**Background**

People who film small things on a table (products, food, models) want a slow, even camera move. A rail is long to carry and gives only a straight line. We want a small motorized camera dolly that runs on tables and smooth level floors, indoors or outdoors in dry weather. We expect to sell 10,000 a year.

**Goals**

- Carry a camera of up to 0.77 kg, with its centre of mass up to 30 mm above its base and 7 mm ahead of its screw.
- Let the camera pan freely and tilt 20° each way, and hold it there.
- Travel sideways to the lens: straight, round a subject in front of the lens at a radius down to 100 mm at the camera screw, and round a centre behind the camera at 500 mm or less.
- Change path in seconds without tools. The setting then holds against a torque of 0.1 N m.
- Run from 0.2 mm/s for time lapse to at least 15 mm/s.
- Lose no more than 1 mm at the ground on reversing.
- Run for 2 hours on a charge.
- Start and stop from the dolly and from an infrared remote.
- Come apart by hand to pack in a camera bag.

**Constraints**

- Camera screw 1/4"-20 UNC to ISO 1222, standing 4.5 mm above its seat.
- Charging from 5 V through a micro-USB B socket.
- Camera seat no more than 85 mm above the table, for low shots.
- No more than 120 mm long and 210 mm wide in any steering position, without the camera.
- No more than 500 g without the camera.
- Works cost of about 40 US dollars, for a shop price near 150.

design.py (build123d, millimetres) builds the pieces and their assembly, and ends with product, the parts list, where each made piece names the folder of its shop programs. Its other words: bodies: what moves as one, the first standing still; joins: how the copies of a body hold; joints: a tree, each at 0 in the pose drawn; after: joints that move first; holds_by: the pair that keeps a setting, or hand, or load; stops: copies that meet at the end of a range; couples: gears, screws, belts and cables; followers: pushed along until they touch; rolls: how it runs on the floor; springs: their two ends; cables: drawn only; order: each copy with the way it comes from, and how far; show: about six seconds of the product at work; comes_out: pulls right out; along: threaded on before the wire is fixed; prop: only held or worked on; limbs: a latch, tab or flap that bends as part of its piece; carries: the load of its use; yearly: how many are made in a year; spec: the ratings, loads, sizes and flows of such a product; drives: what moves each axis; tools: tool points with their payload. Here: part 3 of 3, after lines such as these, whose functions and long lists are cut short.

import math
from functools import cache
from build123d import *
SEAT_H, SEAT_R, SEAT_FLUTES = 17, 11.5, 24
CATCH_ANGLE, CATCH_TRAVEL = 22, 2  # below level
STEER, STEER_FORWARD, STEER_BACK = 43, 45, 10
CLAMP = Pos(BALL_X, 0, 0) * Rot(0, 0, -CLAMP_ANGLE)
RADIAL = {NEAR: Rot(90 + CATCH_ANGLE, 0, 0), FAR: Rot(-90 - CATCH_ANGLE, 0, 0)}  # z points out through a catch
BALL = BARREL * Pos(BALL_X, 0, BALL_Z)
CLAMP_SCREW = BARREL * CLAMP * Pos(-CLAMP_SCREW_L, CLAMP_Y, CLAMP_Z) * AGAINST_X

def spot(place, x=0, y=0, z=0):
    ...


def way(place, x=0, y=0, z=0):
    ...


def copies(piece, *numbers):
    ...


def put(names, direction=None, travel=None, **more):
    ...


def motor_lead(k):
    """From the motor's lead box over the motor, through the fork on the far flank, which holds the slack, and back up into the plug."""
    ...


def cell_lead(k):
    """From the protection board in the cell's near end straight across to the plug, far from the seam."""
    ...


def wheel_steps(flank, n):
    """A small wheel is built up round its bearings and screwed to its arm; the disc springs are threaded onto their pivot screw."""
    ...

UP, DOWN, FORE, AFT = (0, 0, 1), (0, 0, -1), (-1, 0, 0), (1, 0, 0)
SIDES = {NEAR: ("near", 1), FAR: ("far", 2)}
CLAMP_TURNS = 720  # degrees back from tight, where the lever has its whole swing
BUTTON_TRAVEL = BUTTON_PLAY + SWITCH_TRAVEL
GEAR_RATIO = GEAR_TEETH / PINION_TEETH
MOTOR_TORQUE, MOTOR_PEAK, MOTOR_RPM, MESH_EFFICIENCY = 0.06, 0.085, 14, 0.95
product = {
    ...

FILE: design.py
    "drives": [{"joint": "drive wheel", "by": ["Motor-1", "Motor shaft-1"], "rated": round(MOTOR_TORQUE * GEAR_RATIO * MESH_EFFICIENCY, 2),
                "peak": round(MOTOR_PEAK * GEAR_RATIO * MESH_EFFICIENCY, 2), "speed": round(6 * MOTOR_RPM / GEAR_RATIO)}],
    "tools": [{"on": "Camera disc-1", "at": spot(BALL, z=SEAT_H), "payload_kg": 0.77}],
    "rolls": {"along": [0, 1, 0], "wheels": [["drive wheel", "Large tyre-1"], ["near wheel", "Small tyre-1"], ["far wheel", "Small tyre-2"]], "driven_by": "drive wheel"},
    # VBUS: 5 V, 0.3 A from the micro-USB socket J1 to the charger U1, which watches the cell's thermistor and lights the rear lamp.
    # VBAT: 3.7 V, 0.5 A from the protected cell through three leads (plus, minus, thermistor), plug BT1 and the 1.1 A fuse F1
    # to controller U3, converter U2, the logic of U4 and, through Q1, receiver U5.
    # +5V: 0.3 A from the step-up converter U2 to the dual H-bridge U4, which feeds both motor windings (0.14 A each) through four leads and plug J2:
    # the orange and pink winding on bridge A (pins 1 and 2), the yellow and blue one on bridge B (pins 3 and 4).
    # The power button SW1 and the infrared receiver U5 are inputs of U3; it stops the motor by putting U4 to sleep. There is no brake, encoder or fan.
    "cables": [
        *[{"d": 0.8, "finish": f"{colour} plastic", "through": motor_lead(k)} for k, colour in enumerate(("orange", "pink", "yellow", "blue"))],
        *[{"d": 0.8, "finish": f"{colour} plastic", "through": cell_lead(k)} for k, colour in enumerate(("red", "black", "white"))],
    ],
    # The knobs are cast round their screws and the cone round its shaft. The barrel is built in its upturned upper shell, and the lower one is its cover.
    # The plugs hang on the leads of cell and motor; the motor's goes in while the drive is held over the shell, and its slack is then pushed into the fork
    "order": [
        {"group": "motor", "steps": [put(["Motor-1", "Motor shaft-1"]), put("Pinion-1", AFT, 12)]},
        {"group": "shaft", "steps": [put("Output shaft-1"), put("Output cone-1", AFT, 14), put("Shaft spring-1", FORE, 28), put("Shaft shim-1", FORE, 22)]},
        {"group": "drive", "steps": [
            put("Motor bracket-1"), put("Shaft bush-1", AFT, 20), put("@shaft", AFT, 28), put("Gear-1", FORE, 12), put("@motor", FORE, 15), put(copies("Motor screw", 1, 2), FORE, 40),
            *[put(f"{piece}-{n}", way(RADIAL[flank], z=1), 22) for flank, (side, n) in SIDES.items() for piece in ("Catch spring", "Catch")]]},
        {"group": "board", "steps": [put("Control board-1"), put(["Power switch-1", "Switch plunger-1"], DOWN, 8), put(["Motor socket-1", "Cell socket-1"], DOWN, 8)]},
        {"group": "clamp", "steps": [put("Clamp frame-1"), put("Ball stem-1", way(CLAMP, x=1), 15), put("Clamp lever-1", way(CLAMP, x=1), 16), put("Clamp pin-1", DOWN, 26)]},
        {"group": "cap", "steps": [put("Front cap-1"), put("Nose insert-1", FORE, 12), put("Cell tape-1", AFT, 5), put("Cell-1", AFT, 5)]},
        {"group": "clamp knob", "steps": [put("Clamp screw-1"), put("Clamp knob-1", way(CLAMP_SCREW, z=1), 10)]},
        {"group": "beam knob", "steps": [put("Beam screw-1"), put("Beam knob-1", FORE, 12)]},
        {"group": "wheel module", "steps": [
            put("Wheel hub-1"), put("Thrust ring-1", FORE, 18), put("Drive dog-1", FORE, 30), put("Drive wheel-1", AFT, 12),
            put(copies("Wheel screw", 1, 2, 3), FORE, 35), put("Large tyre-1", AFT, 12)]},
        *[step for flank, (side, n) in SIDES.items() for step in wheel_steps(flank, n)],
        {"group": "beam", "steps": [put("Beam-1"), put(copies("Pivot insert", 1, 2), DOWN, 25), put("@arm 1", (0, -1, 0), 20), put("@arm 2", (0, 1, 0), 20),
                                    put("@pivot 1", DOWN, 30), put("@pivot 2", DOWN, 30)]},
        put("Upper shell-1"), put("Top disc-1", UP, 10), put(["Power button-1", "Receiver window-1"], path=[[0, 6, 0], [0, 0, -28]]),
        put("@board", DOWN, 25), put(copies("Board screw", 1, 2), DOWN, 30),
        put("Ball collar-1", DOWN, 35), put("@clamp", DOWN, 48), put(copies("Frame screw", 1, 2, 3), DOWN, 30),
        put("@cap", DOWN, 30), put(copies("Cap screw", 1, 2), DOWN, 36), put(["Motor plug-1", "Cell plug-1"], DOWN, 45),
        put("@drive", DOWN, 55), put(copies("Bracket screw", 1, 2), DOWN, 36), put("Lower shell-1", DOWN, 35), put(copies("Shell screw", 1, 2, 3, 4), DOWN, 40),
        put("@clamp knob", way(CLAMP_SCREW, z=1), 20), put("Camera disc-1", UP, 12), put("Seat pad-1", UP, 10),
        put("@wheel module", AFT, 25, aside={name: way(RADIAL[flank], z=-CATCH_TRAVEL) for flank, (side, n) in SIDES.items()
                                             for name in (f"Catch-{n}", f"{side} catch hook 1", f"{side} catch hook 2")}),
        put("@beam", FORE, 28), put("@beam knob", FORE, 15), put("Camera-1", UP, 10),
    ],
    "show": [
        {"move": {"near arm": STEER, "far arm": STEER}, "seconds": 1},
        {"move": {"clamp knob": -CLAMP_TURNS}, "seconds": 0.6},
        {"move": {"ball head.turn": 20, "ball head.tilt": 8}, "seconds": 0.7},
        {"move": {"clamp knob": 0}, "seconds": 0.6},
        {"move": {"power button": BUTTON_TRAVEL}, "seconds": 0.2},
        {"move": {"power button": 0}, "seconds": 0.2},
        {"move": {"drive wheel": 130}, "seconds": 4, "steady": True},
    ],
    "carries": [{"on": ["Camera disc-1"], "newtons": 7.6}],
    "spec": {"grams": 430, "volts": 3.7, "watts": 1.7, "run_hours": 2, "mates": [["Ball stem-1", "1/4-20"]],
             "loads": [{"joint": "drive wheel", "newton_metres": 0.2}, {"joint": "near arm", "newton_metres": 0.1}, {"joint": "far arm", "newton_metres": 0.1}]},
}
